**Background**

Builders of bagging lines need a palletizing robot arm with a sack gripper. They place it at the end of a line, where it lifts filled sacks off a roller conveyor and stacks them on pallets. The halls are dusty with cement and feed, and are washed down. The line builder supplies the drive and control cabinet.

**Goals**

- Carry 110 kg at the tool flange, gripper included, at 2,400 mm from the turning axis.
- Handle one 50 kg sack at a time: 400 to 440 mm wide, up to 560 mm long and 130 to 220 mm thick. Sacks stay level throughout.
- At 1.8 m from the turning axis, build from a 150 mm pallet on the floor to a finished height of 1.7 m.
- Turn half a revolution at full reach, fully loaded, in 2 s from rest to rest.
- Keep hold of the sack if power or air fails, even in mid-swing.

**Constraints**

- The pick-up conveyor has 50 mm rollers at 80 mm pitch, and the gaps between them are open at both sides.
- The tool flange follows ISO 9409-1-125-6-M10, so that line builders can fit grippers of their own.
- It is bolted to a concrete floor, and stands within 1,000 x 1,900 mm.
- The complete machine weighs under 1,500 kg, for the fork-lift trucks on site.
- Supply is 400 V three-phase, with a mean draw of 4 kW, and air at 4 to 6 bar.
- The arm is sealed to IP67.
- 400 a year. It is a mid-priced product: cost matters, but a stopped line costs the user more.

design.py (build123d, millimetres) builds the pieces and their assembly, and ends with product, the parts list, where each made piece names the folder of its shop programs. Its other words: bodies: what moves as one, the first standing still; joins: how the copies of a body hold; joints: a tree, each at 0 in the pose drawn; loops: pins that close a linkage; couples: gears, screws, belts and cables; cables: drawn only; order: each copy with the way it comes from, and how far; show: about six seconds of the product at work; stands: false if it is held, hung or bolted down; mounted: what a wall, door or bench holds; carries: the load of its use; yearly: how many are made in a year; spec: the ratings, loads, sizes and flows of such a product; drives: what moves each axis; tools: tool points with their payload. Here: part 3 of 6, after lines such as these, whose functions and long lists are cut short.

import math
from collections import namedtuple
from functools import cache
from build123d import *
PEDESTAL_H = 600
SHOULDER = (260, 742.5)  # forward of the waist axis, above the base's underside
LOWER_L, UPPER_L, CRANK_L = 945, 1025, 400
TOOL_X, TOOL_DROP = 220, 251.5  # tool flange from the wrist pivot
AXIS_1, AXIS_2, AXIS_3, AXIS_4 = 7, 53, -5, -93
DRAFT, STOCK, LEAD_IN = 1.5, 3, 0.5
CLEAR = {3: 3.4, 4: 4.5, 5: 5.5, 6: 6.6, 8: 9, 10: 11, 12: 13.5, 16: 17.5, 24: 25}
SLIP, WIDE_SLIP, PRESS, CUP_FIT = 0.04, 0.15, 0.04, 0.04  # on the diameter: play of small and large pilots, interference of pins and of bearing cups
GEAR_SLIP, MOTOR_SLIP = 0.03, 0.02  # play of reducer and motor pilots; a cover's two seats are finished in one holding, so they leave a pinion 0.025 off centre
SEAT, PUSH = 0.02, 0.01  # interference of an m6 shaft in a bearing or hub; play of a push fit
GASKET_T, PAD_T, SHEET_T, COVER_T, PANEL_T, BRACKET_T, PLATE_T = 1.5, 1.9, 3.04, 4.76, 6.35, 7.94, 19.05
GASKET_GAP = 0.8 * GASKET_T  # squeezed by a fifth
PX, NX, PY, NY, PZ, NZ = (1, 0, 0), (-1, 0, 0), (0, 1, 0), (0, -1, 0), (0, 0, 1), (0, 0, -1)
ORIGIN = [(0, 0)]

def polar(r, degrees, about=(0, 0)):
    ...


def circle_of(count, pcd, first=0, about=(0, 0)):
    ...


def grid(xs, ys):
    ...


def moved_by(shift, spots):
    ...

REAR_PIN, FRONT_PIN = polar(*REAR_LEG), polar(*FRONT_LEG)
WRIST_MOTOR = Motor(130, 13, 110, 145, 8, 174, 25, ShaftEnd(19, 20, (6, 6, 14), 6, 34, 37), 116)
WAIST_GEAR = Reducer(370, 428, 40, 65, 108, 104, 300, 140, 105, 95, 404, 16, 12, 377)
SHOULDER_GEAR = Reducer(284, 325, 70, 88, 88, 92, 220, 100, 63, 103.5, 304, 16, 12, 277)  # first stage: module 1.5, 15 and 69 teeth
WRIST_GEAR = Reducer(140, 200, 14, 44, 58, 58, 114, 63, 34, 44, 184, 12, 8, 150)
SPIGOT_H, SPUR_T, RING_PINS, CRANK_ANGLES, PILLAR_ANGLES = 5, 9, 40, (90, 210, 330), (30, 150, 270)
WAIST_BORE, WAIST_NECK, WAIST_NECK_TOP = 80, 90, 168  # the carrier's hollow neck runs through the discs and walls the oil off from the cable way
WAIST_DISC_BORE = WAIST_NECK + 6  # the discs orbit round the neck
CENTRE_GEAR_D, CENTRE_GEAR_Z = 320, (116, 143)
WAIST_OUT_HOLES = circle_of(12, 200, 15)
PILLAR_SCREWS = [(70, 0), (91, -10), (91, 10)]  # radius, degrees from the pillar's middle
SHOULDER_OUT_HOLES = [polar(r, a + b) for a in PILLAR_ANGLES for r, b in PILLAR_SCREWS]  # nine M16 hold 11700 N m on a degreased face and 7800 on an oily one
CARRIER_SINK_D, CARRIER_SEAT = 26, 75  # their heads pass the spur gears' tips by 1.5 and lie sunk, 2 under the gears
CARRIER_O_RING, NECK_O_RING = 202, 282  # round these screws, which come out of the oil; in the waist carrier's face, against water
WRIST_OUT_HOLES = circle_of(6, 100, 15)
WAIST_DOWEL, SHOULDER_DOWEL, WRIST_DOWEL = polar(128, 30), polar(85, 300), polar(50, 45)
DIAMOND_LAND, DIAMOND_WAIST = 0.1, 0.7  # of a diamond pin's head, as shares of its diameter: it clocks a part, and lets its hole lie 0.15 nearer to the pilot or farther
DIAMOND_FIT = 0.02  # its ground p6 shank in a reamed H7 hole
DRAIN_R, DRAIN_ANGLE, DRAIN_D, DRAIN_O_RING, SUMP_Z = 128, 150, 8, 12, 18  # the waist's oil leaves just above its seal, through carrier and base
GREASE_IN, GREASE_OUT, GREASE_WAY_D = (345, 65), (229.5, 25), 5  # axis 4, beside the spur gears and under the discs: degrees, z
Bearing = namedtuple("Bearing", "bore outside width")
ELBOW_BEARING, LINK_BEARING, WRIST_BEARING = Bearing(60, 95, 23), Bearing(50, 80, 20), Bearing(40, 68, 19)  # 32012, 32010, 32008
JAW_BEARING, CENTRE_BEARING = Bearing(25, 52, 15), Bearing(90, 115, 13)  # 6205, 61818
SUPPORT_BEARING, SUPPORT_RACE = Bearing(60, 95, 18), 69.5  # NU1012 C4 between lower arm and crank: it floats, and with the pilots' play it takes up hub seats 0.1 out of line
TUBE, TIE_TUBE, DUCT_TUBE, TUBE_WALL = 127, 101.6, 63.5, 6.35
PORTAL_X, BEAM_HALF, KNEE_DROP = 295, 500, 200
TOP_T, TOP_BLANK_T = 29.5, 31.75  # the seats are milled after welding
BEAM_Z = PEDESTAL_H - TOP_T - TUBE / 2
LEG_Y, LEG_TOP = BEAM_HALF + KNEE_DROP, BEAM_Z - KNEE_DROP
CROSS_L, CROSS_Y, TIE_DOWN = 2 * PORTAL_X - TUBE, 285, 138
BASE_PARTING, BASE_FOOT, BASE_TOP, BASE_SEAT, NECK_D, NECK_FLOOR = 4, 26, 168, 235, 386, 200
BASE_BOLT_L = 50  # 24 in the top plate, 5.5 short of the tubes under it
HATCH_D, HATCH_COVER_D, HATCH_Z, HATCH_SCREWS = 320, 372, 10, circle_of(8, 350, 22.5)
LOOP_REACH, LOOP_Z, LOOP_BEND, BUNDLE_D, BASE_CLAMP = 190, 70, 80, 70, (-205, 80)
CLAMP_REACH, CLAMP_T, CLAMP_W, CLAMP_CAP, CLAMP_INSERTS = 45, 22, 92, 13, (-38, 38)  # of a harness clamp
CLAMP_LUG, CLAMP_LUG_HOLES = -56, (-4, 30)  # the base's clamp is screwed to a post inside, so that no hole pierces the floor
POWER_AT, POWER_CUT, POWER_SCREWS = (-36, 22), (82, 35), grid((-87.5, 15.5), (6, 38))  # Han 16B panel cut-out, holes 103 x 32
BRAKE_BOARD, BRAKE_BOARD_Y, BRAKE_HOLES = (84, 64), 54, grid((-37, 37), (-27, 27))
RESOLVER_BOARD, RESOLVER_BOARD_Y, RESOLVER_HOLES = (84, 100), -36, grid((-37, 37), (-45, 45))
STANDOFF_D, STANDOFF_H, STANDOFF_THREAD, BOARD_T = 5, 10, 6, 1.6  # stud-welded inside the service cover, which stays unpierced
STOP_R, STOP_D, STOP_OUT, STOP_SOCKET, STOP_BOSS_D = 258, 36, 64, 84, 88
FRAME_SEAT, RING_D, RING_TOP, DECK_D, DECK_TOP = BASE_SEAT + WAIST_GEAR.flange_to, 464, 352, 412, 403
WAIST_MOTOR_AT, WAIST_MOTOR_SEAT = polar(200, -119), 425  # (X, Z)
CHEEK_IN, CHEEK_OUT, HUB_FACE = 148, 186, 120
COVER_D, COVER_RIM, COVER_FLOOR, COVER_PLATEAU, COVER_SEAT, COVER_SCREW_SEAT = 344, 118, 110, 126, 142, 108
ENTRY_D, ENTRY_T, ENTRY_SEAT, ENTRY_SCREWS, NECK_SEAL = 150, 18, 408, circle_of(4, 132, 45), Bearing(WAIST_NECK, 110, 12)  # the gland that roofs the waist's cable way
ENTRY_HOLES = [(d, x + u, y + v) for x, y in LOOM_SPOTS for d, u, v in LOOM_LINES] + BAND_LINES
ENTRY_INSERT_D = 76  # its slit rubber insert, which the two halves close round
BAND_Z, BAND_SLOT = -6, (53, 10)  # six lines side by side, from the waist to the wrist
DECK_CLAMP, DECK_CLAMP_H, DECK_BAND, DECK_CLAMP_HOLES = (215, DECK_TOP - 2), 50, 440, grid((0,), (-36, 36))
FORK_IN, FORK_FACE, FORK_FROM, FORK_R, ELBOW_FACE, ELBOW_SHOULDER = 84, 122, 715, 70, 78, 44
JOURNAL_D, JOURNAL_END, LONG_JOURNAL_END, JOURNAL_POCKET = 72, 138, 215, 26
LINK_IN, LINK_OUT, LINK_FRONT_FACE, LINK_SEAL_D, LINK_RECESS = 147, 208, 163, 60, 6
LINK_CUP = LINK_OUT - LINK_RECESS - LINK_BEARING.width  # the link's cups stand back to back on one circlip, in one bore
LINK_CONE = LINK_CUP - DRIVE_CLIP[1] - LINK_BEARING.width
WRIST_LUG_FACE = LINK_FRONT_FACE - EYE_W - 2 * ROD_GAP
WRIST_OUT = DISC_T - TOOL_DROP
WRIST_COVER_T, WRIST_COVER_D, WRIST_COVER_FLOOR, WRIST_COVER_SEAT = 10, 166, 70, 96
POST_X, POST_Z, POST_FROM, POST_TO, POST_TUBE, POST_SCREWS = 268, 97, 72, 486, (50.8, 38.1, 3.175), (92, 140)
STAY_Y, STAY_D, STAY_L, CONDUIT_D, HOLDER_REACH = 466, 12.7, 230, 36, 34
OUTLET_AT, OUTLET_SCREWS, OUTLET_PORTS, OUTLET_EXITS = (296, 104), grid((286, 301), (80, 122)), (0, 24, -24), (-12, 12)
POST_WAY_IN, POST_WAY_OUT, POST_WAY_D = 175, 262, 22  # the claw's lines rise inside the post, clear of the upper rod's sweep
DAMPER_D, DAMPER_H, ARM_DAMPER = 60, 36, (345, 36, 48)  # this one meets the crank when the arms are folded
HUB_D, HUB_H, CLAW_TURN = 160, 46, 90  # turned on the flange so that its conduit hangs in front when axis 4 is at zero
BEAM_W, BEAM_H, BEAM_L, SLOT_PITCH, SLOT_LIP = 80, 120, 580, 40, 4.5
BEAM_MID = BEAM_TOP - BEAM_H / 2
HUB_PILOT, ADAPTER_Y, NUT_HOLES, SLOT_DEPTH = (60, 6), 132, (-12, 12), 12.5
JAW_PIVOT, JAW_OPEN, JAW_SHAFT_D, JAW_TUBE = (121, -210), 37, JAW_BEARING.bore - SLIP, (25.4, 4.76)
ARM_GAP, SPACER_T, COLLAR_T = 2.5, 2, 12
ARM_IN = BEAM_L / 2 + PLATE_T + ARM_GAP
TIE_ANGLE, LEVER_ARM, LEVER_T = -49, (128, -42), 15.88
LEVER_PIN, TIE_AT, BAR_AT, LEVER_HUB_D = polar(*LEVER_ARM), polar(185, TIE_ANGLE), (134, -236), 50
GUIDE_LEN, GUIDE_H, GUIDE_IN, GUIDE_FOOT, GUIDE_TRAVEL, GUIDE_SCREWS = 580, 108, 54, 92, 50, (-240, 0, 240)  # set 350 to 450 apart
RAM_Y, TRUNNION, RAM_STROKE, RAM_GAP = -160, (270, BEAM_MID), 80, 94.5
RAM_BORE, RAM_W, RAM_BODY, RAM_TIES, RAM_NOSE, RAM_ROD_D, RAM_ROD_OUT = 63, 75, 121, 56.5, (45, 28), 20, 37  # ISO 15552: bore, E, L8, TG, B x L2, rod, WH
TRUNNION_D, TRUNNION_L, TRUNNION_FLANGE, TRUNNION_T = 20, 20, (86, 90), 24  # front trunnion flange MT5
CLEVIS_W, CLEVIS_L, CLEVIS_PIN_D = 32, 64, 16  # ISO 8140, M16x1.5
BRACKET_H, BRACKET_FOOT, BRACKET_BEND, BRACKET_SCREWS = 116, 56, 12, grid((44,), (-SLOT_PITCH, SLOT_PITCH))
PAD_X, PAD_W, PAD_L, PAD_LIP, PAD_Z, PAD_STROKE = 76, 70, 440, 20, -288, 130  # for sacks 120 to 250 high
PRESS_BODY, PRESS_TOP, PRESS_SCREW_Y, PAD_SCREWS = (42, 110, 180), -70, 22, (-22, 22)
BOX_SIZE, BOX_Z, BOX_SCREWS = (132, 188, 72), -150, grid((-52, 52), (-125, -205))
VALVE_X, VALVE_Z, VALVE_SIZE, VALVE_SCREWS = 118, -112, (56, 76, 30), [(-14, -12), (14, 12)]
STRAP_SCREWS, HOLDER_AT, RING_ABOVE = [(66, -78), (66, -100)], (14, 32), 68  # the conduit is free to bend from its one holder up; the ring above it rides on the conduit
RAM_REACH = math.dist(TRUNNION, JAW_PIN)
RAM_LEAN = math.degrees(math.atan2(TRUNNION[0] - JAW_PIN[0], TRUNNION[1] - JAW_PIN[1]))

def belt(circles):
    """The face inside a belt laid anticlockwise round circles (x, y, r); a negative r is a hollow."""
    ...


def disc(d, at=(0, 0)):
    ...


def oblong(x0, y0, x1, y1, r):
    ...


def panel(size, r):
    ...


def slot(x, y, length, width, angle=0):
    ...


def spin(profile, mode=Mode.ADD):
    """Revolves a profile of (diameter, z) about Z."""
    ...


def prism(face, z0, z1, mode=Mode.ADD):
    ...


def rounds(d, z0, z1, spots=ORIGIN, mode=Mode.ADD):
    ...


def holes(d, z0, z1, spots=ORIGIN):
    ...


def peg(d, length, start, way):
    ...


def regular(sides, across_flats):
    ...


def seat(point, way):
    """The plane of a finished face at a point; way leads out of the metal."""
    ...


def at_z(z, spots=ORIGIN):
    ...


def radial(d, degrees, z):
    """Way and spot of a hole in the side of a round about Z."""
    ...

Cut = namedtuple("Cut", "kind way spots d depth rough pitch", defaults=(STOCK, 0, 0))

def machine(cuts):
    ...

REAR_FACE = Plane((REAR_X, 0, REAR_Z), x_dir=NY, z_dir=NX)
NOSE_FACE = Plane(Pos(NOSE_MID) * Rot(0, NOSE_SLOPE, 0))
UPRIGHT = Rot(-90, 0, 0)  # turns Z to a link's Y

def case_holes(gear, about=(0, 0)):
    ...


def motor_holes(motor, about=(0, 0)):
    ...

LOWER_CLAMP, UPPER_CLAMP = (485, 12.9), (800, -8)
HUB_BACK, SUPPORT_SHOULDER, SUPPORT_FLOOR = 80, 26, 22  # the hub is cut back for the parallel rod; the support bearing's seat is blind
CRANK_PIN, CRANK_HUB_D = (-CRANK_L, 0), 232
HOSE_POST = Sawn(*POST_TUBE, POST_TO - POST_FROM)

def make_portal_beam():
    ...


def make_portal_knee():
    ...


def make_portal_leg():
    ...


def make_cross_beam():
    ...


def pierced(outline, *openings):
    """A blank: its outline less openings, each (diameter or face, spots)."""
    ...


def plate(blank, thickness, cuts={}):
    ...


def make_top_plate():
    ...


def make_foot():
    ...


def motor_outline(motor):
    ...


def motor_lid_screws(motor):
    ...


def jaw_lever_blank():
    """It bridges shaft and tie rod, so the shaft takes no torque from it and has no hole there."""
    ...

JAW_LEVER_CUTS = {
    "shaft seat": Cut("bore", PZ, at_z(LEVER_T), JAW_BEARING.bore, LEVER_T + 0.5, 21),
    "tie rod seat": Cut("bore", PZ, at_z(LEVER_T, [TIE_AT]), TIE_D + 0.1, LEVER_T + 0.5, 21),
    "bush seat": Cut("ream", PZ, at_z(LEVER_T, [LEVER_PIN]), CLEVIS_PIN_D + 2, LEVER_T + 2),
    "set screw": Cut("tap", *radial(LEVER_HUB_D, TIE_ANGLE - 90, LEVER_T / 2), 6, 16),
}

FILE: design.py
def make_jaw_lever():
    return plate(jaw_lever_blank(), LEVER_T, JAW_LEVER_CUTS)


def hose_strap_blank():
    return pierced(belt([(*STRAP_SCREWS[1], 14), (66, -46, 14), (62, 22, -34), (*HOLDER_AT, 14), (14, 4, 14), (18, -64, -34)]), (CLEAR[6], STRAP_SCREWS), (CLEAR[8], [HOLDER_AT]))


def make_hose_strap():
    return plate(hose_strap_blank(), COVER_T)


# An angle: its foot lies on XY and runs to +X, its leg stands on YZ. leg: the corners (height, y) of its outline, from -y round to +y.
Angle = namedtuple("Angle", "t radius width foot leg foot_holes")
BRACKET_EDGE = [(52, 58), (178, 68), (194, 60), (204, 25), (241, 25), (254, 11)]
CYLINDER_BRACKET = Angle(BRACKET_T, BRACKET_BEND, BRACKET_H, BRACKET_FOOT, [(z, -y) for z, y in BRACKET_EDGE] + BRACKET_EDGE[::-1], (CLEAR[8], BRACKET_SCREWS))
CYLINDER_BRACKET_CUTS = {"bush seat": Cut("ream", NX, [(0, 0, TRUNNION[0] - BEAM_W / 2)], TRUNNION_D + 4, BRACKET_T + 2)}
SIDE_GUIDE = Angle(SHEET_T, 4, GUIDE_LEN, GUIDE_FOOT, grid((GUIDE_H,), (-GUIDE_LEN / 2, GUIDE_LEN / 2)), (slot(1, 0, GUIDE_TRAVEL + CLEAR[6], CLEAR[6]), grid((GUIDE_IN,), GUIDE_SCREWS)))


def bent_angle(shape, cuts={}):
    heel, half = shape.radius + shape.t, shape.width / 2
    with BuildPart() as piece:
        extrude(pierced(oblong(heel, -half, shape.foot, half, 0), shape.foot_holes), amount=shape.t, dir=PZ)
        with BuildSketch(Plane.XZ):
            with Locations((heel, heel)):
                Circle(heel)
                Circle(shape.radius, mode=Mode.SUBTRACT)
            Rectangle(heel, heel, align=Align.MIN, mode=Mode.INTERSECT)
        extrude(amount=half, both=True)
        extrude(Face(Wire.make_polygon([(0, y, z) for z, y in [(heel, -half), *shape.leg, (heel, half)]])), amount=shape.t, dir=PX)
        machine(cuts)
    return piece.part


def make_cylinder_bracket():
    return bent_angle(CYLINDER_BRACKET, CYLINDER_BRACKET_CUTS)


def make_side_guide():
    return bent_angle(SIDE_GUIDE)


PAD_BEND, PAD_ANGLE, PRESS_X = 4, 45, BEAM_W / 2 + PRESS_BODY[0] / 2
PAD_HOLES = grid((PRESS_X - PAD_X,), PAD_SCREWS)


def make_top_pad():
    centre = (PAD_W / 2, PAD_T + PAD_BEND)
    inner, outer = (polar(r, PAD_ANGLE - 90, centre) for r in (PAD_BEND, PAD_BEND + PAD_T))
    with BuildPart() as pad:
        with BuildSketch(Plane.XZ):
            with BuildLine():
                Polyline((PAD_W / 2, PAD_T), (0, PAD_T), (0, 0), (PAD_W / 2, 0))
                RadiusArc((PAD_W / 2, 0), outer, -PAD_BEND - PAD_T)
                Polyline(outer, polar(PAD_LIP, PAD_ANGLE, outer), polar(PAD_LIP, PAD_ANGLE, inner), inner)
                RadiusArc(inner, (PAD_W / 2, PAD_T), PAD_BEND)
            make_face()
            mirror(about=Plane.YZ)
        extrude(amount=PAD_L / 2, both=True)
        holes(CLEAR[6], 0, PAD_T, PAD_HOLES)
    return pad.part


# ================================================================ standard parts
def hex_socket(across_flats, z0, z1):
    prism(regular(6, across_flats), z0, z1, Mode.SUBTRACT)


@cache
def cap_screw(d, length):
    head, key = {3: (5.5, 2.5), 4: (7, 3), 5: (8.5, 4), 6: (10, 5), 8: (13, 6), 10: (16, 8), 12: (18, 10), 16: (24, 14)}[d]
    with BuildPart() as screw:
        spin([(0, -length), (d - 1, -length), (d, 0.5 - length), (d, 0), (head, 0), (head, 0.9 * d), (head - 0.18 * d, d), (0, d)])
        hex_socket(key, 0.45 * d, d)
    return screw.part

@cache
def button_screw(d, length):
    head, key = {3: (5.7, 2), 5: (9.5, 3), 6: (10.5, 4), 8: (14, 5), 10: (17.5, 6)}[d]
    with BuildPart() as screw:
        spin([(0, -length), (d, -length), (d, 0), (head, 0), (head, 0.08 * d), (0.9 * head, 0.22 * d), (0.5 * head, 0.55 * d), (0, 0.55 * d)])
        hex_socket(key, 0.2 * d, d)
    return screw.part


@cache
def headless(d, length, key):
    """A set screw, or a plug without the taper of its thread."""
    with BuildPart() as screw:
        spin([(0, -length), (d - 2, -length), (d, 1 - length), (d, 0), (0, 0)])
        hex_socket(key, -length / 2, 0)
    return screw.part


def make_base_bolt():
    with BuildPart() as bolt:
        prism(regular(6, 36), 0, 15)
        spin([(0, 0), (42, 0), (42, 12.6), (35, 15), (0, 15)], Mode.INTERSECT)
        rounds(24, -BASE_BOLT_L, 0)
    return bolt.part


@cache
def ring(bore, outside, height):
    with BuildPart() as piece:
        rounds(outside, 0, height)
        if bore:
            holes(bore, 0, height)
    return piece.part


@cache
def hex_nut(d, across_flats, height, collar=0):
    with BuildPart() as nut:
        prism(regular(6, across_flats), 0, height)
        if collar:
            spin([(0, height), (0.94 * across_flats, height), (0.8 * across_flats, height + collar), (0, height + collar)])
        holes(d, 0, height + collar)
    return nut.part


@cache
def ring_nut(d, outside, height):
    """A KM lock nut with four notches."""
    with BuildPart() as nut:
        spin([(d, 0), (outside - 8, 0), (outside, 2), (outside, height), (d, height)])
        with PolarLocations(outside / 2, 4):
            Box(5, 6, 3 * height, mode=Mode.SUBTRACT)
    return nut.part


@cache
def dowel(d, length):
    with BuildPart() as pin:
        rounds(d, 0, length)
        chamfer(pin.edges().filter_by(GeomType.CIRCLE), d / 10)
    return pin.part


def diamond_pin(d, length, shank):
    """A round shank, and a head that is relieved along X so that only two lands bear."""
    land, waist = DIAMOND_LAND * d / 2, DIAMOND_WAIST * d / 2
    with BuildPart() as pin:
        prism(Face(Wire.make_polygon([(waist, 0), (land, d / 2), (-land, d / 2), (-waist, 0), (-land, -d / 2), (land, -d / 2)])), shank, length)
        spin([(0, shank), (d - SLIP, shank), (d - SLIP, length - d / 10), (0.8 * d, length), (0, length)], Mode.INTERSECT)
        spin([(0, 0), (0.8 * d, 0), (d + DIAMOND_FIT, d / 10), (d + DIAMOND_FIT, shank), (0, shank)])
    return pin.part


O_CORD, O_GROOVE = 3, 2.4


@cache
def o_ring(bore):
    with BuildPart() as seal:
        Torus((bore + O_CORD) / 2, O_CORD / 2)
    return seal.part


def o_ring_groove(bore, z0, z1):
    spin([(bore - 1, z0), (bore + 7, z0), (bore + 7, z1), (bore - 1, z1)], Mode.SUBTRACT)


@cache
def lip_seal(bore, outside, width):
    with BuildPart() as seal:  # as fitted, without the oversize of its jacket and the grip of its lip
        spin([(bore + 1, 0), (outside, 0), (outside, width), (outside - 3, width), (outside - 3, 1.5), (bore + 4, 1.5), (bore + 4, width - 1), (bore, width - 1), (bore, width - 2)])
    return seal.part


@cache
def circlip(bore, groove, thickness):
    with BuildPart() as clip:
        rounds(groove, 0, thickness)
        holes(bore - 7, 0, thickness)
        with Locations((bore / 2, 0)):
            Box(20, 14, 10, mode=Mode.SUBTRACT)
    return clip.part


@cache
def sealing_cap(d, height):
    with BuildPart() as cap:  # a steel cup and its rubber jacket of 1 mm as one
        spin([(d - 4, 0), (d - 1, 0), (d + 0.3, 0.5), (d + 0.3, height - 1), (d - 2, height), (0, height), (0, height - 2), (d - 4, height - 2)])
    return cap.part


def across(bearing, share):
    return bearing.bore + share * (bearing.outside - bearing.bore)


@cache
def taper_cup(b):
    """The outer ring of a tapered roller bearing, its back on z = 0."""
    with BuildPart() as cup:
        spin([(across(b, 0.66), 0), (b.outside, 0), (b.outside, 0.76 * b.width), (across(b, 0.88), 0.76 * b.width)])
    return cup.part


@cache
def taper_cone(b):
    with BuildPart() as cone:  # inner ring and rollers as one
        spin([(b.bore, 1), (across(b, 0.26), 1), (across(b, 0.26), 0.19 * b.width), (across(b, 0.715) - 0.06, 0.19 * b.width), (across(b, 0.88) - 0.06, 0.76 * b.width),
              (across(b, 0.46), 0.84 * b.width), (across(b, 0.46), b.width), (b.bore, b.width)])
    return cone.part


def raceway(b, play):
    return [(across(b, share) - play, along * b.width) for share, along in ((0.72, 0.1), (0.82, 0.35), (0.82, 0.65), (0.72, 0.9))]


@cache
def outer_ring(b):
    with BuildPart() as race:
        spin([(b.outside, b.width), (b.outside, 0), (across(b, 0.72), 0), *raceway(b, 0), (across(b, 0.72), b.width)])
    return race.part


@cache
def inner_ring(b):
    land = across(b, 0.3)
    with BuildPart() as race:  # ring and rolling elements as one
        spin([(b.bore, b.width), (b.bore, 0), (land, 0), (land, 0.1 * b.width), *raceway(b, 0.06), (land, 0.9 * b.width), (land, b.width)])
    return race.part


def make_support_outer():
    b = SUPPORT_BEARING
    with BuildPart() as race:  # ring and rollers as one
        spin([(b.outside, b.width), (b.outside, 0), (82, 0), (82, 4), (SUPPORT_RACE + 0.06, 4), (SUPPORT_RACE + 0.06, b.width - 4), (82, b.width - 4), (82, b.width)])
    return race.part


def make_support_inner():
    b = SUPPORT_BEARING
    with BuildPart() as race:
        spin([(b.bore, 0), (SUPPORT_RACE - 2, 0), (SUPPORT_RACE, 2), (SUPPORT_RACE, b.width - 2), (SUPPORT_RACE - 2, b.width), (b.bore, b.width)])
    return race.part


def make_oil_plug():
    with BuildPart() as plug:
        spin([(0, -12), (16, -12), (16, 0), (22, 0), (22, 4), (0, 4)])
        hex_socket(8, -4, 4)
    return plug.part


def make_damper():
    with BuildPart() as damper:
        spin([(0, -10), (10, -10), (10, 0), (DAMPER_D, 0), (DAMPER_D, 8), (DAMPER_D - 6, DAMPER_H - 3), (DAMPER_D - 12, DAMPER_H), (0, DAMPER_H)])
    return damper.part


# ================================================================ servomotors: z from the mounting face
def motor_stack(motor):
    """Where stator, brake, rear bearing and resolver begin and end."""
    at = lambda *shares: [round(share * motor.length) for share in shares]
    return at(0.16, 0.55), at(0.58, 0.7), at(0.7, 0.77), at(0.77, 0.84)


def motor_terminals(motor):
    """The socket behind the gland, for the power, brake and resolver plugs."""
    return 0, 24 - motor.flange / 2, motor.length - 18


TERMINAL_BOX, TERMINAL_GLANDS, TERMINAL_GLAND_L = (76, 28, 58), (-24, 0, 24), 14  # on the wrist motor's side
TERMINAL_Y, TERMINAL_Z = 2 - (WRIST_MOTOR.flange + TERMINAL_BOX[1]) / 2, WRIST_MOTOR.length - TERMINAL_BOX[2]
TERMINAL_WALL, TERMINAL_STRIP = 3, TERMINAL_Z + 16  # the sockets inside it


def gland(d, length, start, way):
    """A cable gland's body and its hexagon."""
    return [peg(d, length, start, way), Solid.extrude(seat(start, way) * regular(6, d + 1), Vector(way) * 0.6 * length)]


@cache
def motor_housing(motor):
    _, _, rear, _ = motor_stack(motor)
    with BuildPart() as housing:
        prism(panel((motor.flange,) * 2, 22), 0, motor.flange_t)
        rounds(motor.pilot - MOTOR_SLIP, -4, 0)
        prism(motor_outline(motor), motor.flange_t, motor.length)
        for z in (40, rear[0]):  # seams of the end shields
            prism(pierced(disc(2 * motor.flange), (regular(8, motor.flange - 8), ORIGIN)), z, z + 2, Mode.SUBTRACT)
        holes(motor.flange - 32, 28, rear[0])
        holes(motor.flange - 32, rear[1], motor.length)
        holes(round(0.24 * motor.flange), motor.flange_t, rear[0], motor_holes(motor))  # flutes above the flange screws
        if motor is WRIST_MOTOR:
            w, deep, high = TERMINAL_BOX
            prism(oblong(-w / 2, TERMINAL_Y - deep / 2, w / 2, TERMINAL_Y + deep / 2 + 13, 4), TERMINAL_Z, motor.length - 1)
            extrude(seat((0, TERMINAL_Y - deep / 2, TERMINAL_Z + high / 2), NY) * panel((w - 10, high - 8), 4), amount=2)  # lid
            for x in TERMINAL_GLANDS:
                add(gland(17, TERMINAL_GLAND_L, (x, TERMINAL_Y, TERMINAL_Z), NZ))
            room = panel((w - 2 * TERMINAL_WALL, deep - 2 * TERMINAL_WALL), 2).moved(Pos(0, TERMINAL_Y))
            prism(room, TERMINAL_Z + TERMINAL_WALL, TERMINAL_STRIP, Mode.SUBTRACT)
            prism(room, TERMINAL_STRIP + 10, motor.length - 1 - TERMINAL_WALL, Mode.SUBTRACT)
            add(peg(20, motor.flange / 3, (0, TERMINAL_Y, motor_terminals(motor)[2]), PY), mode=Mode.SUBTRACT)  # way for the leads
            holes(10.5, TERMINAL_Z - TERMINAL_GLAND_L, TERMINAL_STRIP, grid(TERMINAL_GLANDS, (TERMINAL_Y,)))
        else:
            terminals = Vector(motor_terminals(motor))
            with Locations(terminals):
                Box(36, 20, 27)
            extrude(seat(terminals - (0, 16, 0), NY) * panel((64, 35), 5), amount=10)  # gland plate
            add(gland(29, 26, terminals - (0, 16, 0), NY))  # without its three-hole seal
            add(peg(25, 42, terminals, NY), mode=Mode.SUBTRACT)
        holes(2 * motor.shaft, 14, rear[1])
        holes(motor.shaft + 0.2, -4, 14)
        o_ring_groove(motor.o_ring, 0, O_GROOVE)
        holes(CLEAR[motor.screw], 0, motor.flange_t, motor_holes(motor))
        holes(5, motor.length - 14, motor.length, motor_lid_screws(motor))
    return housing.part


@cache
def motor_stator(motor):
    (z0, z1), outside, bore = motor_stack(motor)[0], motor.flange - 32, motor.flange / 2
    with BuildPart() as stator:
        spin([(bore + 6, z0), (outside - 10, z0), (outside - 10, z0 + 14), (outside, z0 + 14), (outside, z1 - 14), (outside - 10, z1 - 14), (outside - 10, z1),
              (bore + 6, z1), (bore + 6, z1 - 14), (bore, z1 - 14), (bore, z0 + 14), (bore + 6, z0 + 14)])
    return stator.part


SHAFT_STEP, HUB_GAP, HUB_FLOOR = 3, 5, 5  # where the shaft's end and the pinion's hub begin, under the mounting face; the hub's floor


@cache
def motor_key(motor):
    width, height, length = motor.end.key
    with BuildPart() as key:
        with BuildSketch(Plane.YZ.offset((motor.end.d - height - 1) / 2)):
            with Locations((0, -(motor.end.length + SHAFT_STEP) / 2)):
                SlotOverall(length, width, rotation=90)
        extrude(amount=height)
    return key.part


@cache
def motor_rotor(motor):
    (stator, brake, _, resolver), end, key = motor_stack(motor), motor.end, motor_key(motor)
    with BuildPart() as rotor:
        rounds(end.d + SEAT, -end.length, 0)
        chamfer(rotor.edges().sort_by(Axis.Z)[0], LEAD_IN)
        rounds(motor.shaft - 0.06, -SHAFT_STEP, resolver[1])
        rounds(motor.shaft + 8, 28.1, brake[1] - 0.1)
        rounds(motor.flange / 2 - 1.6, stator[0] + 14, stator[1] - 14)  # magnets
        rounds(motor.flange * 0.55, brake[0] + 5.2, brake[0] + 9.8)  # brake disc
        add(key, mode=Mode.SUBTRACT)
        holes(end.thread, -end.length, 3 * end.thread - end.length)
    return rotor.part


@cache
def motor_brake(motor):
    z0, z1 = motor_stack(motor)[1]
    with BuildPart() as brake:
        rounds(motor.flange * 0.7, z0, z1)
        holes(motor.shaft + 12, z0, z1)
        holes(motor.flange * 0.58, z0 + 5, z0 + 10)
    return brake.part


@cache
def motor_resolver(motor):
    z0, z1 = motor_stack(motor)[3]
    with BuildPart() as resolver:
        spin([(motor.shaft + 1, z0 + 1), (1.7 * motor.shaft, z0 + 1), (1.7 * motor.shaft, z0), (2.4 * motor.shaft, z0), (2.4 * motor.shaft, z0 + 4),
              (1.8 * motor.shaft, z0 + 4), (1.8 * motor.shaft, z1), (motor.shaft + 1, z1)])
    return resolver.part


def motor_bearing(motor):
    return ring(motor.shaft, 2 * motor.shaft, 11)


def motor_bearing_seats(motor):
    return [Pos(0, 0, 17), Pos(0, 0, motor_stack(motor)[2][0])]


# ================================================================ cycloidal reducers
def main_bearing(gear):
    return Bearing(gear.carrier, round(1.16 * gear.carrier), round(0.15 * gear.length))


def gear_stack(gear):
    """Where the discs' room begins and ends, and the throw of the crankshafts."""
    return round(0.37 * gear.length), round(0.77 * gear.length), round(gear.carrier / 140, 1)


def main_bearing_seats(gear):
    z0, z1, _ = gear_stack(gear)
    return [Pos(0, 0, z0 - main_bearing(gear).width), Pos(0, 0, z1)]


def pin_ring(gear):
    """Pitch diameter of the ring of pins, and a pin's diameter."""
    return round(1.11 * gear.carrier), round(gear.carrier / 28)


GREASE_OUTLET = {"plug": Cut("tap", *radial(WRIST_GEAR.flange, *GREASE_OUT), 10, 9, pitch=1), "way": Cut("drill", *radial(WRIST_GEAR.flange, *GREASE_OUT), GREASE_WAY_D, 38)}


@cache
def gear_case(gear):
    z0, z1, _ = gear_stack(gear)
    pcd, pin = pin_ring(gear)
    with BuildPart() as case:
        spin([(0, 4), (gear.body - 2, 4), (gear.body - GEAR_SLIP, 5), (gear.body - GEAR_SLIP, gear.flange_from), (gear.flange - GEAR_SLIP, gear.flange_from),
              (gear.flange - GEAR_SLIP, gear.flange_to), (0, gear.flange_to)])
        rounds(gear.body - GEAR_SLIP, gear.flange_from, gear.case_top)
        holes(main_bearing(gear).outside, 0, z0)
        holes(pcd, z0, z1)
        holes(main_bearing(gear).outside, z1, gear.case_top)
        rounds(pin, z0, z1, circle_of(RING_PINS, pcd))
        holes(CLEAR[gear.screw], gear.flange_from, gear.flange_to, case_holes(gear))
        o_ring_groove(gear.o_ring, gear.flange_to - O_GROOVE, gear.flange_to)
        if gear is WRIST_GEAR:
            machine(GREASE_OUTLET)
    return case.part


def gear_seal(gear):
    return lip_seal(gear.carrier, main_bearing(gear).outside, round(0.1 * gear.length))


OUTPUTS = {WAIST_GEAR: (WAIST_OUT_HOLES, 16, 30, WAIST_DOWEL, 16), SHOULDER_GEAR: (SHOULDER_OUT_HOLES, CLEAR[16], SHOULDER_GEAR.length, SHOULDER_DOWEL, 16),
           WRIST_GEAR: (WRIST_OUT_HOLES, 8, 16, WRIST_DOWEL, 8)}


@cache
def gear_carrier(gear):
    z0, z1, _ = gear_stack(gear)
    spots, d, depth, dowel_at, dowel_d = OUTPUTS[gear]
    with BuildPart() as carrier:
        rounds(gear.spigot - SLIP, -SPIGOT_H, 0)
        rounds(gear.carrier, 0, z0)
        for angle in PILLAR_ANGLES:
            prism(pillar(gear, angle, 0), z0, z1)
        rounds(gear.carrier, z1, gear.length)
        if gear is WAIST_GEAR:
            rounds(WAIST_NECK, z0, WAIST_NECK_TOP)
            rounds(WAIST_NECK + 5, gear.length, CENTRE_GEAR_Z[0])
            holes(WAIST_BORE, -SPIGOT_H, WAIST_NECK_TOP)
            o_ring_groove(NECK_O_RING, 0, O_GROOVE)
            holes(DRAIN_O_RING + 2 * O_CORD, 0, O_GROOVE, [polar(DRAIN_R, DRAIN_ANGLE)])
            holes(DRAIN_D, 0, SUMP_Z + 5, [polar(DRAIN_R, DRAIN_ANGLE)])
            machine({"drain": Cut("drill", *radial(gear.carrier, DRAIN_ANGLE, SUMP_Z), 6, gear.carrier / 2 - DRAIN_R)})
        else:
            holes(round(gear.carrier / 6), z1, gear.length)  # room for the pinion's screw
        if gear is SHOULDER_GEAR:
            o_ring_groove(CARRIER_O_RING, 0, O_GROOVE)
            holes(CARRIER_SINK_D, CARRIER_SEAT, gear.length, spots)
        holes(round(gear.carrier / 10), 4, gear.length, [polar(gear.crank_r, angle) for angle in CRANK_ANGLES])
        holes(d, 0, depth, spots)
        holes(dowel_d, 0, dowel_d + 2, [dowel_at])
    return carrier.part


def pillar(gear, angle, room):
    if gear is SHOULDER_GEAR:
        return belt([(*polar(r, angle + aside), 13 + room / 2) for r, aside in PILLAR_SCREWS])
    return slot(*polar(0.405 * gear.carrier, angle), 0.255 * gear.carrier + room, 0.13 * gear.carrier + room, angle + 90)


def disc_levels(gear):
    z0, z1, _ = gear_stack(gear)
    return z0 + 0.2, (z0 + z1) / 2 - 0.5, (z0 + z1) / 2 + 0.5, z1 - 0.2


@cache
def gear_crankshaft(gear):
    a, b, c, d = disc_levels(gear)
    throw = gear_stack(gear)[2]
    with BuildPart() as shaft:
        rounds(round(gear.carrier / 10) - 0.06, 4.2, gear.length + 1)
        rounds(round(gear.carrier / 5) - 0.06, a, b, [(throw, 0)])  # eccentrics with their needle rollers
        rounds(round(gear.carrier / 5) - 0.06, c, d, [(-throw, 0)])
        rounds(round(gear.carrier / 4), b + 0.1, c - 0.1)  # thrust washer
        rounds(gear.spur - 0.3, gear.length + 1, gear.length + 1 + SPUR_T)  # spur gear at its pitch circle
    return shaft.part


@cache
def cycloid_disc(gear):
    a, b, _, _ = disc_levels(gear)
    throw, (pcd, pin) = gear_stack(gear)[2], pin_ring(gear)

    def flank(degrees):
        orbit, wobble = Vector(polar(pcd / 2, degrees)), Vector(polar(throw, RING_PINS * degrees))
        return orbit - wobble - (orbit - wobble * RING_PINS).normalized() * (pin / 2 + 0.15)

    lobes = RING_PINS - 1
    with BuildPart() as wheel:
        prism(Face(Wire([Edge.make_spline([flank(360 * (k + i / 10) / lobes) for i in range(11)]) for k in range(lobes)])), 0, b - a)
        holes(round(gear.carrier / 5), 0, b - a, [polar(gear.crank_r, angle) for angle in CRANK_ANGLES])
        holes(WAIST_DISC_BORE if gear is WAIST_GEAR else gear.carrier / 4, 0, b - a)
        for angle in PILLAR_ANGLES:
            prism(pillar(gear, angle, 2 * throw + 1), 0, b - a, Mode.SUBTRACT)
    return wheel.part


def crank_seats(gear, turned_by):
    """The crankshafts in a carrier that is turned so far in its case."""
    return [Pos(*polar(gear.crank_r, angle)) * Rot(0, 0, -RING_PINS * turned_by) for angle in CRANK_ANGLES]


def disc_seats(gear, turned_by):
    a, _, _, d = disc_levels(gear)
    x, y = polar(gear_stack(gear)[2], -RING_PINS * turned_by)
    return [Pos(x, y, a), Pos(-x, -y, d) * Rot(0, 180, 0)]


def sun_d(gear):
    return 2 * gear.crank_r - gear.spur


WAIST_PINION_D = round(2 * math.hypot(*WAIST_MOTOR_AT)) - CENTRE_GEAR_D


def pinion(motor, d, z0, z1):
    end, (width, height, _) = motor.end, motor.end.key
    with BuildPart() as piece:
        rounds(d - 0.3, z0, z1)  # teeth at their pitch circle
        rounds(min(d - 4, end.hub), z1, -end.length)
        rounds(end.hub, -end.length - HUB_FLOOR, -HUB_GAP)
        machine({"seat": Cut("bore", PZ, at_z(-HUB_GAP), end.d, end.length - HUB_GAP)})
        prism(oblong(0, -width / 2, (end.d + height) / 2 - 0.2, width / 2, 0), -end.length, 0, Mode.SUBTRACT)
        holes(CLEAR[end.thread], z0, 0)
        holes(2 * end.thread, z0 - 1, -end.screw_seat)
    return piece.part


def make_centre_gear():
    z0, z1 = CENTRE_GEAR_Z
    with BuildPart() as gear:  # both rims at their pitch circles
        rounds(sun_d(WAIST_GEAR) - 0.3, WAIST_GEAR.length + 1, z0)
        rounds(CENTRE_GEAR_D - 0.3, z0, z1)
        spin([(140, z0 + 10), (290, z0 + 10), (290, z1), (140, z1)], Mode.SUBTRACT)
        rounds(128, z0 - 1.5, z0)
        holes(CENTRE_BEARING.outside, z0, z1)
        holes(WAIST_NECK + 10, WAIST_GEAR.length, z0)
    return gear.part


# ================================================================ electrical and pneumatic units
def make_power_socket():
    with BuildPart() as socket:
        prism(panel((112, 44), 4), 0, 4)
        prism(panel((88, 42), 5), 4, 29)
        prism(panel((78, 34), 3), -24, 0)
        prism(panel((80, 34), 3), 12, 29, Mode.SUBTRACT)
        rounds(2.5, 12, 24, grid(range(-30, 31, 12), (-9, 0, 9)))
        holes(CLEAR[4], 0, 4, [(x - POWER_AT[0], y - POWER_AT[1]) for x, y in POWER_SCREWS])
    return socket.part


@cache
def panel_fitting(thread, collar, nose, out, behind, bore, floor):
    """A round socket, button or air coupling that screws into a panel."""
    with BuildPart() as fitting:
        spin([(0, -behind), (thread - 4, -behind), (thread - 4, -8), (thread, -8), (thread, 0), (nose, 0), (nose, out), (0, out)])
        prism(regular(6, collar), 0, 4)
        if bore:
            holes(bore, floor, out)
    return fitting.part


RESOLVER_PLUGS, PLUG_H = [(-20, 9), (-20, -9), (-20, -27), (-20, 27), (14, -36)], 12  # axes 1 to 4, cabinet


def make_resolver_board():
    with BuildPart() as board:
        extrude(pierced(panel(RESOLVER_BOARD, 2), (3.2, RESOLVER_HOLES)), amount=BOARD_T, dir=PZ)
        with Locations(*at_z(BOARD_T + PLUG_H / 2, RESOLVER_PLUGS)):
            Box(22, 10, PLUG_H)
        with Locations((4, -16, BOARD_T + 1), (22, -16, BOARD_T + 1)):
            Box(12, 12, 2)
    return board.part


def make_battery():
    with BuildPart() as pack:
        prism(oblong(0, -6, 30, 40, 6), BOARD_T, BOARD_T + 16)
    return pack.part


def make_standoff():
    with BuildPart() as standoff:
        rounds(STANDOFF_D + 1.5, 0, 1)  # welding flange
        rounds(STANDOFF_D, 0, STANDOFF_H)
        holes(3, STANDOFF_H - STANDOFF_THREAD, STANDOFF_H)
    return standoff.part


def entry_insert_body(mode=Mode.ADD):
    rounds(ENTRY_INSERT_D, 0, ENTRY_T, mode=mode)
    rounds(ENTRY_INSERT_D + 6, ENTRY_T / 3, 2 * ENTRY_T / 3, mode=mode)  # bead


def make_entry_insert():
    with BuildPart() as insert:  # without the slit from each hole to the rim
        entry_insert_body()
        for d, x, y in ENTRY_HOLES:
            holes(d, 0, ENTRY_T, [(x, y)])
    return insert.part


def make_cable_entry():
    with BuildPart() as half:  # with its face and joint seals as one
        extrude(pierced(disc(ENTRY_D), (CLEAR[5], ENTRY_SCREWS)), amount=ENTRY_T, dir=PZ)
        entry_insert_body(Mode.SUBTRACT)
        split(bisect_by=Plane.YZ, keep=Keep.TOP)
    return half.part


def clamp_half(z0, z1, screw_d):
    with BuildPart() as half:  # with its rubber lining as one
        prism(panel((CLAMP_T, CLAMP_W), 2), z0, z1)
        with Locations((0, BAND_Z, CLAMP_REACH)):
            Box(24, *BAND_SLOT, mode=Mode.SUBTRACT)
        holes(screw_d, z0, z1, grid((0,), CLAMP_INSERTS))
    return half.part


def make_harness_clamp():
    return clamp_half(0, CLAMP_REACH, CLEAR[6])


def make_clamp_cap():
    return clamp_half(CLAMP_REACH, CLAMP_REACH + CLAMP_CAP, 6)


def make_base_clamp():
    half = BUNDLE_D / 2 + 7
    blank = pierced(oblong(CLAMP_LUG - 10, -half, half, half, 4), (BUNDLE_D, ORIGIN), (CLEAR[6], grid((CLAMP_LUG,), CLAMP_LUG_HOLES)))
    return plate(blank, CLAMP_T)  # halves as one, without the rubber insert between the lines


def make_deck_clamp():
    with BuildPart() as clamp:  # halves and rubber lining as one
        prism(panel((CLAMP_T, 88), 2), 0, DECK_CLAMP_H)
        with Locations((0, 0, DECK_BAND - DECK_CLAMP[1])):
            Box(24, *BAND_SLOT, mode=Mode.SUBTRACT)
        holes(CLEAR[6], 0, DECK_CLAMP_H, DECK_CLAMP_HOLES)
    return clamp.part


HOLDER_THREAD = 14


def make_conduit_holder():
    with BuildPart() as holder:
        prism(panel((22, 20), 2), 0, 16)
        add(peg(CONDUIT_D + 10, 22, (0, -11, HOLDER_REACH), PY))
        with Locations((0, 0, HOLDER_REACH + CONDUIT_D / 2 + 6)):
            Box(12, 14, 10)  # catch
        add(peg(CONDUIT_D + 1, 22, (0, -11, HOLDER_REACH), PY), mode=Mode.SUBTRACT)
        holes(8, 0, HOLDER_THREAD)
    return holder.part


def make_wear_ring():
    with BuildPart() as guard:  # halves as one
        spin([(CONDUIT_D, -13), (CONDUIT_D + 10, -13), (CONDUIT_D + 18, -7), (CONDUIT_D + 18, 7), (CONDUIT_D + 10, 13), (CONDUIT_D, 13)])
    return guard.part


def make_post_cap():
    w, h, wall = POST_TUBE
    with BuildPart() as cap:  # without its ribs
        prism(panel((w, h), 2 * wall), 0, 4)
        chamfer(cap.edges().group_by(Axis.Z)[-1], 1.5)
        prism(panel((w - 2 * wall, h - 2 * wall), wall), -10, 0)
        prism(panel((w - 4 * wall, h - 4 * wall), 1), -10, 0, Mode.SUBTRACT)
    return cap.part


def make_grommet():
    wall, bore, rim = HOSE_POST.wall, POST_WAY_D - 4, POST_WAY_D + 3
    with BuildPart() as grommet:
        spin([(bore, -2), (rim, -2), (rim, 0), (POST_WAY_D, 0), (POST_WAY_D, wall), (rim, wall), (rim, wall + 2), (bore, wall + 2)])
    return grommet.part


OUTLET_H, OUTLET_FOOT, OUTLET_REACH = 36, 6, 43


def make_tool_outlet():
    screws = [(x - OUTLET_AT[0], y - OUTLET_AT[1]) for x, y in OUTLET_SCREWS]
    with BuildPart() as outlet:
        prism(panel((64, 78), 8), 0, OUTLET_H)
        chamfer(outlet.edges().group_by(Axis.Z)[-1], 3)
        add([peg(18, OUTLET_REACH, (0, y, OUTLET_H / 2), way) for way, ports in ((NX, OUTLET_PORTS), (PX, OUTLET_EXITS)) for y in ports])
        holes(CLEAR[3], 0, OUTLET_FOOT, screws)
        holes(6.5, OUTLET_FOOT, OUTLET_H, screws)
    return outlet.part


# z runs from the trunnion toward the rear cap
RAM_FRONT, RAM_CAP = TRUNNION_T / 2, 34
RAM_REAR = RAM_FRONT + RAM_BODY + RAM_STROKE
RAM_PISTON, RAM_PORTS = (RAM_REAR - 72, RAM_REAR - 44), (RAM_FRONT + RAM_CAP / 2, RAM_REAR - RAM_CAP / 2)
RAM_SWITCH_X, RAM_SWITCHES = -RAM_BORE / 2 - 5, (sum(RAM_PISTON) / 2 - RAM_STROKE, sum(RAM_PISTON) / 2)


def make_ram_barrel():
    span = TRUNNION_FLANGE[1] + 2 * TRUNNION_L
    with BuildPart() as barrel:
        prism(panel(TRUNNION_FLANGE, 10), -RAM_FRONT, RAM_FRONT)
        add(peg(TRUNNION_D - 0.06, span, (0, -span / 2, 0), PY))
        rounds(RAM_NOSE[0], RAM_FRONT - RAM_NOSE[1], RAM_FRONT)
        for z in RAM_PORTS:
            prism(panel((RAM_W, RAM_W), 8), z - RAM_CAP / 2, z + RAM_CAP / 2)
            add(peg(15, 22, (RAM_W / 2, 0, z), PX))  # throttle elbows
        rounds(RAM_BORE + 5, *RAM_PORTS)
        rounds(8, RAM_FRONT, RAM_REAR + 4, grid(*[(-RAM_TIES / 2, RAM_TIES / 2)] * 2))  # tie rods
        add(peg(28, 16, (-RAM_W / 2, 0, RAM_PORTS[0]), NX))  # end lock: its spring bolt holds the rod out until air comes to this cap
        with Locations(*[(RAM_SWITCH_X, 0, z) for z in RAM_SWITCHES]):
            Box(7, 8, 26)  # reed switches
        holes(RAM_BORE, RAM_PISTON[0] - RAM_STROKE, RAM_PISTON[1])
        holes(RAM_ROD_D, RAM_FRONT - RAM_NOSE[1], RAM_PISTON[0])
    return barrel.part


def make_ram_rod():
    back = CLEVIS_L - RAM_REACH
    with BuildPart() as rod:
        rounds(RAM_BORE - 0.08, *RAM_PISTON)
        rounds(RAM_ROD_D - 0.08, RAM_FRONT - RAM_ROD_OUT, RAM_PISTON[0])
        rounds(16, back, RAM_FRONT)
        prism(regular(6, 24), back, back + 8)  # lock nut: the clevis sets the closed jaw's place
        prism(panel((CLEVIS_W, CLEVIS_W), 3), -19 - RAM_REACH, back)
        prism(panel((CLEVIS_W + 2, 16.5), 0), -19 - RAM_REACH, 32 - RAM_REACH, Mode.SUBTRACT)
        add(peg(CLEVIS_PIN_D, CLEVIS_W, (0, -CLEVIS_W / 2, -RAM_REACH), PY), mode=Mode.SUBTRACT)
    return rod.part


CLEVIS_GROOVE = (15.2, -CLEVIS_W - 1.2)


def make_clevis_pin():
    (groove, z), d = CLEVIS_GROOVE, CLEVIS_PIN_D - 0.05
    with BuildPart() as pin:
        spin([(0, z - 3), (d - 2, z - 3), (d, z - 2), (d, z), (groove, z), (groove, z + 1.1), (d, z + 1.1), (d, 0), (25, 0), (25, 3), (22, 4.5), (0, 4.5)])
    return pin.part


def make_clevis_clip():
    with BuildPart() as clip:
        rounds(20, 0, 1)
        holes(CLEVIS_GROOVE[0], 0, 1)
        with Locations((10, 0)):
            Box(10, 2, 4, mode=Mode.SUBTRACT)
    return clip.part


def make_tube_plug():
    with BuildPart() as plug:
        spin([(0, 0), (12.5, 0), (12.5, -9), (15, -9), (16.5, -7), (16.5, 0), (24, 0), (24, 1), (22, 2), (0, 2)])
    return plug.part


def make_spring_pin():
    with BuildPart() as pin:
        spin([(5, -27.5), (7.4, -27.5), (8, -25.5), (8, 25.5), (7.4, 27.5), (5, 27.5)])
        with Locations((3, 0)):
            Box(4, 0.6, 60, mode=Mode.SUBTRACT)
    return pin.part


def make_trunnion_bush():
    d = TRUNNION_D
    with BuildPart() as bush:
        spin([(d, -2), (d + 8, -2), (d + 8, 0), (d + 4.03, 0), (d + 4.03, 8), (d, 8)])
    return bush.part


PRESS_GUIDES, PRESS_PISTON, PRESS_PORTS = grid((PRESS_X,), (-41, 41)), (-102, -82), (-86, -228)
PRESS_SCREWS = [(BEAM_W / 2 + PRESS_BODY[0] - 8, y, BEAM_MID + z) for y, z in grid((-PRESS_SCREW_Y, PRESS_SCREW_Y), (-SLOT_PITCH, SLOT_PITCH))]


def make_press_body():
    with BuildPart() as block:
        prism(panel(PRESS_BODY[:2], 3).moved(Location((PRESS_X, 0))), PRESS_TOP - PRESS_BODY[2], PRESS_TOP)
        holes(25, PRESS_PISTON[0] - PAD_STROKE, PRESS_PISTON[1], [(PRESS_X, 0)])
        holes(12, PAD_Z, PRESS_PISTON[0], [(PRESS_X, 0)])
        holes(16, PAD_Z, PRESS_TOP, PRESS_GUIDES)
        add([peg(12, 3, (BEAM_W / 2 + PRESS_BODY[0], 0, z), PX) for z in PRESS_PORTS])  # push-in fittings
        for point in PRESS_SCREWS:
            add([peg(14, 10, point, PX), peg(CLEAR[8], 40, point, NX)], mode=Mode.SUBTRACT)
    return block.part


def make_press_slide():
    with BuildPart() as slide:
        prism(panel((38, 106), 3).moved(Location((PRESS_X, 0))), PAD_Z, PAD_Z + 16)
        rounds(15.92, PAD_Z, PRESS_TOP - 4, PRESS_GUIDES)
        rounds(11.92, PAD_Z, PRESS_PISTON[0], [(PRESS_X, 0)])
        rounds(24.92, *PRESS_PISTON, [(PRESS_X, 0)])
        holes(6, PAD_Z, PAD_Z + 13, grid((PRESS_X,), PAD_SCREWS))
    return slide.part


def slot_bar(length):
    section = ((-7.5, 0), (-7.5, -4), (-4.5, -7), (4.5, -7), (7.5, -4), (7.5, 0))
    extrude(Face(Wire.make_polygon([(0, y, z) for y, z in section])), amount=length / 2, both=True)


def make_slot_nut():
    with BuildPart() as nut:
        slot_bar(20)
        holes(8, -7, 0)
    return nut.part


def make_adapter_nut():
    with BuildPart() as nut:
        slot_bar(44)
        holes(8, -7, 0, grid(NUT_HOLES, (0,)))
        holes(5, -7, 0)
    return nut.part


BOX_LID_SCREWS, BOX_GLANDS, GLAND_L, GLAND_Z, SIDE_GLAND = grid((-55, 55), (-83, 83)), (48, 0, -16, -32, -48), 12, 15, BOX_SIZE[1] / 2 - 12
SWITCH_GLAND_Z = 45


def make_junction_box():
    w, h, deep = BOX_SIZE
    with BuildPart() as box:
        prism(panel((w, h), 8), 0, deep - 12)
        prism(panel((w - 8, h - 8), 5), 4, deep, Mode.SUBTRACT)
        rounds(14, 4, 16, [(x, y - BOX_Z) for x, y in BOX_SCREWS])
        holes(5, 0, 14, [(x, y - BOX_Z) for x, y in BOX_SCREWS])
        rounds(16, 4, deep - 12, BOX_LID_SCREWS)
        holes(4, deep - 26, deep - 12, BOX_LID_SCREWS)
        add([peg(14, GLAND_L + 1, (x, h / 2 - 1, GLAND_Z), PY) for x in BOX_GLANDS])  # glands
        add(peg(14, GLAND_L + 1, (BOX_GLANDS[-1], h / 2 - 1, SWITCH_GLAND_Z), PY))
        add([peg(14, GLAND_L + 2, (side * (w / 2 - 2), SIDE_GLAND, GLAND_Z), (side, 0, 0)) for side in (-1, 1)])
        prism(panel((40, 120), 1), 4, 40)  # terminal strip
    return box.part


def make_box_lid():
    w, h, deep = BOX_SIZE
    with BuildPart() as lid:
        prism(panel((w - 1, h - 1), 8), deep - 12, deep)
        fillet(lid.edges().group_by(Axis.Z)[-1], 4)
        prism(panel((w - 8, h - 8), 5), deep - 12, deep - 4, Mode.SUBTRACT)
        rounds(16, deep - 12, deep - 4, BOX_LID_SCREWS)
        holes(CLEAR[4], deep - 12, deep, BOX_LID_SCREWS)
        holes(8, deep - 5, deep, BOX_LID_SCREWS)
    return lid.part


VALVE_PORTS, TWIN = [(14, -14), (-14, 14), (0, -29)], 7  # two outlets and the inlet, each with a twin fitting
STEM, STEM_UNIT_L = (8, 12), 32  # what plugs into an inlet fitting


def make_valve():
    w, h, deep = VALVE_SIZE
    with BuildPart() as valve:
        prism(panel((w, h), 3), 0, deep)
        prism(oblong(-14, h / 2, 14, h / 2 + 30, 2), 2, deep - 2)  # coils
        for port in VALVE_PORTS:
            prism(slot(*port, 2 * TWIN + 13, 13), deep, deep + 14)
        add([peg(11, 12, (x, -h / 2, deep / 2), NY) for x in (-16, 16)])  # silencers
        holes(CLEAR[5], 0, deep, VALVE_SCREWS)
        holes(STEM[0], deep, deep + 14, moved_by(VALVE_PORTS[2], grid((-TWIN, TWIN), (0,))))
    return valve.part


def stem_unit(outline):
    with BuildPart() as body:
        prism(outline, 0, STEM_UNIT_L)
        chamfer(body.edges().group_by(Axis.Z)[-1], 1)
        rounds(STEM[0], -STEM[1], 0)
    return body.part


def make_check_valve():
    return stem_unit(disc(14))


def make_pressure_switch():
    return stem_unit(panel((18, 18), 2))


COLLAR_SCREW = (18, 6, COLLAR_T / 2)


def make_shaft_collar():
    with BuildPart() as collar:
        spin([(JAW_SHAFT_D, 0), (50, 0), (50, COLLAR_T - 1), (48, COLLAR_T), (JAW_SHAFT_D, COLLAR_T)])  # drawn shut on the shaft
        with Locations((20, 0, COLLAR_T / 2)):
            Box(20, 1.5, COLLAR_T, mode=Mode.SUBTRACT)
        add([peg(9.5, 20, COLLAR_SCREW, PY), peg(CLEAR[5], 6, COLLAR_SCREW, NY), peg(5, 30, COLLAR_SCREW, NY)], mode=Mode.SUBTRACT)
    return collar.part


# ================================================================ places
def up(z):
    return Pos(0, 0, z)


def spread(place, spots, z=0):
    return [place * Pos(x, y, z) for x, y in spots]


def within(places, seats):
    return [place * at for place in (places if isinstance(places, list) else [places]) for at in seats]


OVER, SIDEWAYS, TO_X = Rot(0, 180, 0), Rot(90, 0, 0), Rot(0, 90, 0)

SQUEEZED = up((GASKET_GAP - GASKET_T) / 2)
ELBOW = polar(LOWER_L, 90 - AXIS_2, SHOULDER)
WRIST = polar(UPPER_L, -AXIS_3, ELBOW)
PEDESTAL_AT = Rot(0, 0, -AXIS_1)
PORTAL_HALVES = [PEDESTAL_AT * Pos(x, 0, 0) * Rot(0, 0, turn) for x in (-PORTAL_X, PORTAL_X) for turn in (-90, 90)]  # X runs outward along the portal
PORTAL_SIDE = PEDESTAL_AT * Plane.YZ.offset(PORTAL_X + TUBE / 2).location
WELD_STUDS = [PORTAL_SIDE * Pos(y, z) * Rot(0, 0, -lean) for y, z, lean in ((-LEG_Y, 200, 0), (-BEAM_HALF - KNEE_DROP / 2, BEAM_Z - KNEE_DROP / 2, 45), (-260, BEAM_Z, 90), (140, BEAM_Z, 90))]
BASE_AT = PEDESTAL_AT * up(PEDESTAL_H)
HATCH_AT = BASE_AT * up(HATCH_Z) * OVER
REAR_AT, NOSE_AT = BASE_AT * REAR_FACE.location, BASE_AT * NOSE_FACE.location
PANEL_AT, LID_AT = REAR_AT * up(GASKET_GAP + PANEL_T), NOSE_AT * up(GASKET_GAP + SHEET_T)
BRAKE_BOARD_AT, RESOLVER_BOARD_AT = (LID_AT * OVER * Pos(0, y, SHEET_T + STANDOFF_H) for y in (BRAKE_BOARD_Y, RESOLVER_BOARD_Y))
FRAME_AT = up(PEDESTAL_H) * SIDEWAYS
SHOULDER_AT, LINK_AT, WRIST_AT = (FRAME_AT * Pos(*point) for point in (SHOULDER, ELBOW, WRIST))
LOWER_AT, CRANK_AT, UPPER_AT = SHOULDER_AT * Rot(0, 0, 90 - AXIS_2), SHOULDER_AT * Rot(0, 0, -AXIS_3), LINK_AT * Rot(0, 0, -AXIS_3)
FLANGE_AT = WRIST_AT * Pos(TOOL_X, -TOOL_DROP) * UPRIGHT * Rot(0, 0, AXIS_4)
DISC_AT, CLAW_AT = FLANGE_AT * Rot(180, 0, 0), FLANGE_AT * Rot(0, 0, CLAW_TURN)
ENTRY_AT, STOP_AT = up(PEDESTAL_H + ENTRY_SEAT), Pos(STOP_R, 0, PEDESTAL_H + FRAME_SEAT - STOP_OUT)

# the reducers of axes 1 to 4: size, place of the case, and how far the carrier is turned in it
GEARS = [WAIST_GEAR, SHOULDER_GEAR, SHOULDER_GEAR, WRIST_GEAR]
CASES = [up(PEDESTAL_H + BASE_SEAT), SHOULDER_AT * OVER * up(HUB_FACE), SHOULDER_AT * up(HUB_FACE), WRIST_AT * Pos(TOOL_X, WRIST_OUT) * UPRIGHT]
TURNS = [-AXIS_1, AXIS_2 - 90, -AXIS_3, AXIS_4]
CARRIERS = [case * Rot(0, 0, turn) for case, turn in zip(CASES, TURNS)]
CRANKSHAFTS = [within(carrier, crank_seats(gear, turn)) for gear, carrier, turn in zip(GEARS, CARRIERS, TURNS)]
DISCS = [within(carrier, disc_seats(gear, turn)) for gear, carrier, turn in zip(GEARS, CARRIERS, TURNS)]
CARRIER_PINS = [carrier * Plane(OUTPUTS[gear][3], x_dir=OUTPUTS[gear][3], z_dir=PZ).location for gear, carrier in zip(GEARS, CARRIERS)]  # X points away from the spigot
SHOULDER_CASES = CASES[1:3]
CENTRE_BEARINGS = within(CASES[0], [up(CENTRE_GEAR_Z[0]), up(CENTRE_GEAR_Z[1] - CENTRE_BEARING.width)])
BIG_MOTORS = [FRAME_AT * Pos(WAIST_MOTOR_AT[0], WAIST_MOTOR_SEAT, WAIST_MOTOR_AT[1]) * UPRIGHT * Rot(0, 0, 180), *[case * up(COVER_SEAT) for case in SHOULDER_CASES]]
WRIST_MOTOR_AT = CASES[3] * up(WRIST_COVER_SEAT) * Rot(0, 0, 180)

# pivots: z points out of the lug, or out of the middle of the arm
ROD_ENDS = [SHOULDER_AT * Pos(*REAR_PIN, LINK_OUT), LINK_AT * Pos(*REAR_PIN, LINK_OUT), LINK_AT * Pos(*FRONT_PIN, LINK_FRONT_FACE) * OVER, WRIST_AT * Pos(*FRONT_PIN, WRIST_LUG_FACE)]
DRIVE_ENDS = [CRANK_AT * Pos(*CRANK_PIN), UPPER_AT * Pos(*CRANK_PIN)]
BOTH_WAYS = [Pos(), OVER]
ELBOW_SIDES, WRIST_SIDES, DRIVE_SIDES = within(LINK_AT, BOTH_WAYS), within(WRIST_AT, BOTH_WAYS), within(DRIVE_ENDS, BOTH_WAYS)
ELBOW_BEARINGS, SUPPORT_AT = within(ELBOW_SIDES, [up(ELBOW_SHOULDER)]), SHOULDER_AT * up(SUPPORT_SHOULDER)
LINK_BEARINGS = [LINK_AT * up(LINK_CONE + LINK_BEARING.width) * OVER, LINK_AT * up(LINK_CUP)]
THROUGH_ROD_ENDS = [LINK_AT * up(LONG_JOURNAL_END - JOURNAL_POCKET), LINK_AT * OVER * up(JOURNAL_END - JOURNAL_POCKET)]
CAP_SEATS = [LOWER_AT * Pos(LOWER_L, 0, -FORK_FACE) * OVER, LINK_AT * up(LINK_OUT)]
ARM_CLAMPS = [LOWER_AT * Pos(*LOWER_CLAMP), UPPER_AT * Pos(*UPPER_CLAMP) * Rot(0, 0, 180)]
POST_AT = WRIST_AT * Pos(POST_X + HOSE_POST.w / 2, POST_FROM, POST_Z) * UPRIGHT
STAY_AT = WRIST_AT * Pos(POST_X, STAY_Y, POST_Z) * TO_X
OUTLET_Z = POST_Z + HOSE_POST.h / 2

HALVES = [CLAW_AT, CLAW_AT * Rot(0, 0, 180)]
END_PLATES = within(HALVES, [Pos(0, -BEAM_L / 2, 0) * SIDEWAYS])
FRONT_AT = END_PLATES[0] * up(PLATE_T)
STRAP_AT = END_PLATES[0] * up(-COVER_T)
JAWS = within(HALVES, [SIDEWAYS * Pos(*JAW_PIVOT) * Rot(0, 0, JAW_OPEN)])
LEVERS = [jaw * up(-RAM_Y * side) for jaw, side in zip(JAWS, (1, -1))]
ARM_MIDS = within(JAWS, [up(side * (ARM_IN + PLATE_T / 2)) for side in (1, -1)])
BARS = within(JAWS, [Pos(*BAR_AT)])
RAM_PLANES = [half * Pos(0, RAM_Y * side, BEAM_MID) for half, side in zip(HALVES, (1, -1))]
RAMS = within(RAM_PLANES, [Pos(TRUNNION[0], 0, 0) * Rot(0, RAM_LEAN, 0)])
CLEVISES = within(RAMS, [Pos(0, -CLEVIS_W / 2, -RAM_REACH) * SIDEWAYS])
BRACKETS = within(RAM_PLANES, [Plane((BEAM_W / 2, side * RAM_GAP / 2, 0), x_dir=(0, side, 0), z_dir=PX).location for side in (1, -1)])
JAW_BEARINGS = within(JAWS, [way * up(ARM_IN - ARM_GAP - JAW_BEARING.width) for way in BOTH_WAYS])
COLLARS = within(JAW_BEARINGS, [up(JAW_BEARING.width + ARM_GAP + PLATE_T)])
SLOT_NUTS = within(HALVES, [seat((BEAM_W / 2 - SLOT_LIP, y, z), PX).location for _, y, z in PRESS_SCREWS])
SWITCH_AT, CHECK_VALVE_AT = spread(FRONT_AT, grid((-VALVE_X - TWIN, VALVE_X + TWIN), (VALVE_Z + VALVE_PORTS[2][1],)), VALVE_SIZE[2] + 14)


def put(piece, places, then=Pos()):
    return [place * then * piece for place in places]


if __name__ == "__main__":
    assembly = Compound(children=[
        # pedestal
        PEDESTAL_AT * up(PEDESTAL_H - TOP_T) * make_top_plate(),  # Top plate-1
        *put(make_portal_beam(), PORTAL_HALVES[::2], Pos(BEAM_HALF, 0, BEAM_Z) * Rot(0, -90, 0)),  # Portal beam
        *put(make_portal_knee(), PORTAL_HALVES, Pos(LEG_Y, 0, LEG_TOP) * Rot(0, -45, 0)),  # Portal knee
        *put(make_portal_leg(), PORTAL_HALVES, Pos(LEG_Y, 0, PLATE_T)),  # Portal leg
        *put(make_foot(), PORTAL_HALVES, Pos(LEG_Y, 0, 0)),  # Foot
        *put(make_cross_beam(), spread(PEDESTAL_AT, grid((-CROSS_L / 2,), (-CROSS_Y, CROSS_Y)), BEAM_Z), TO_X),  # Cross beam
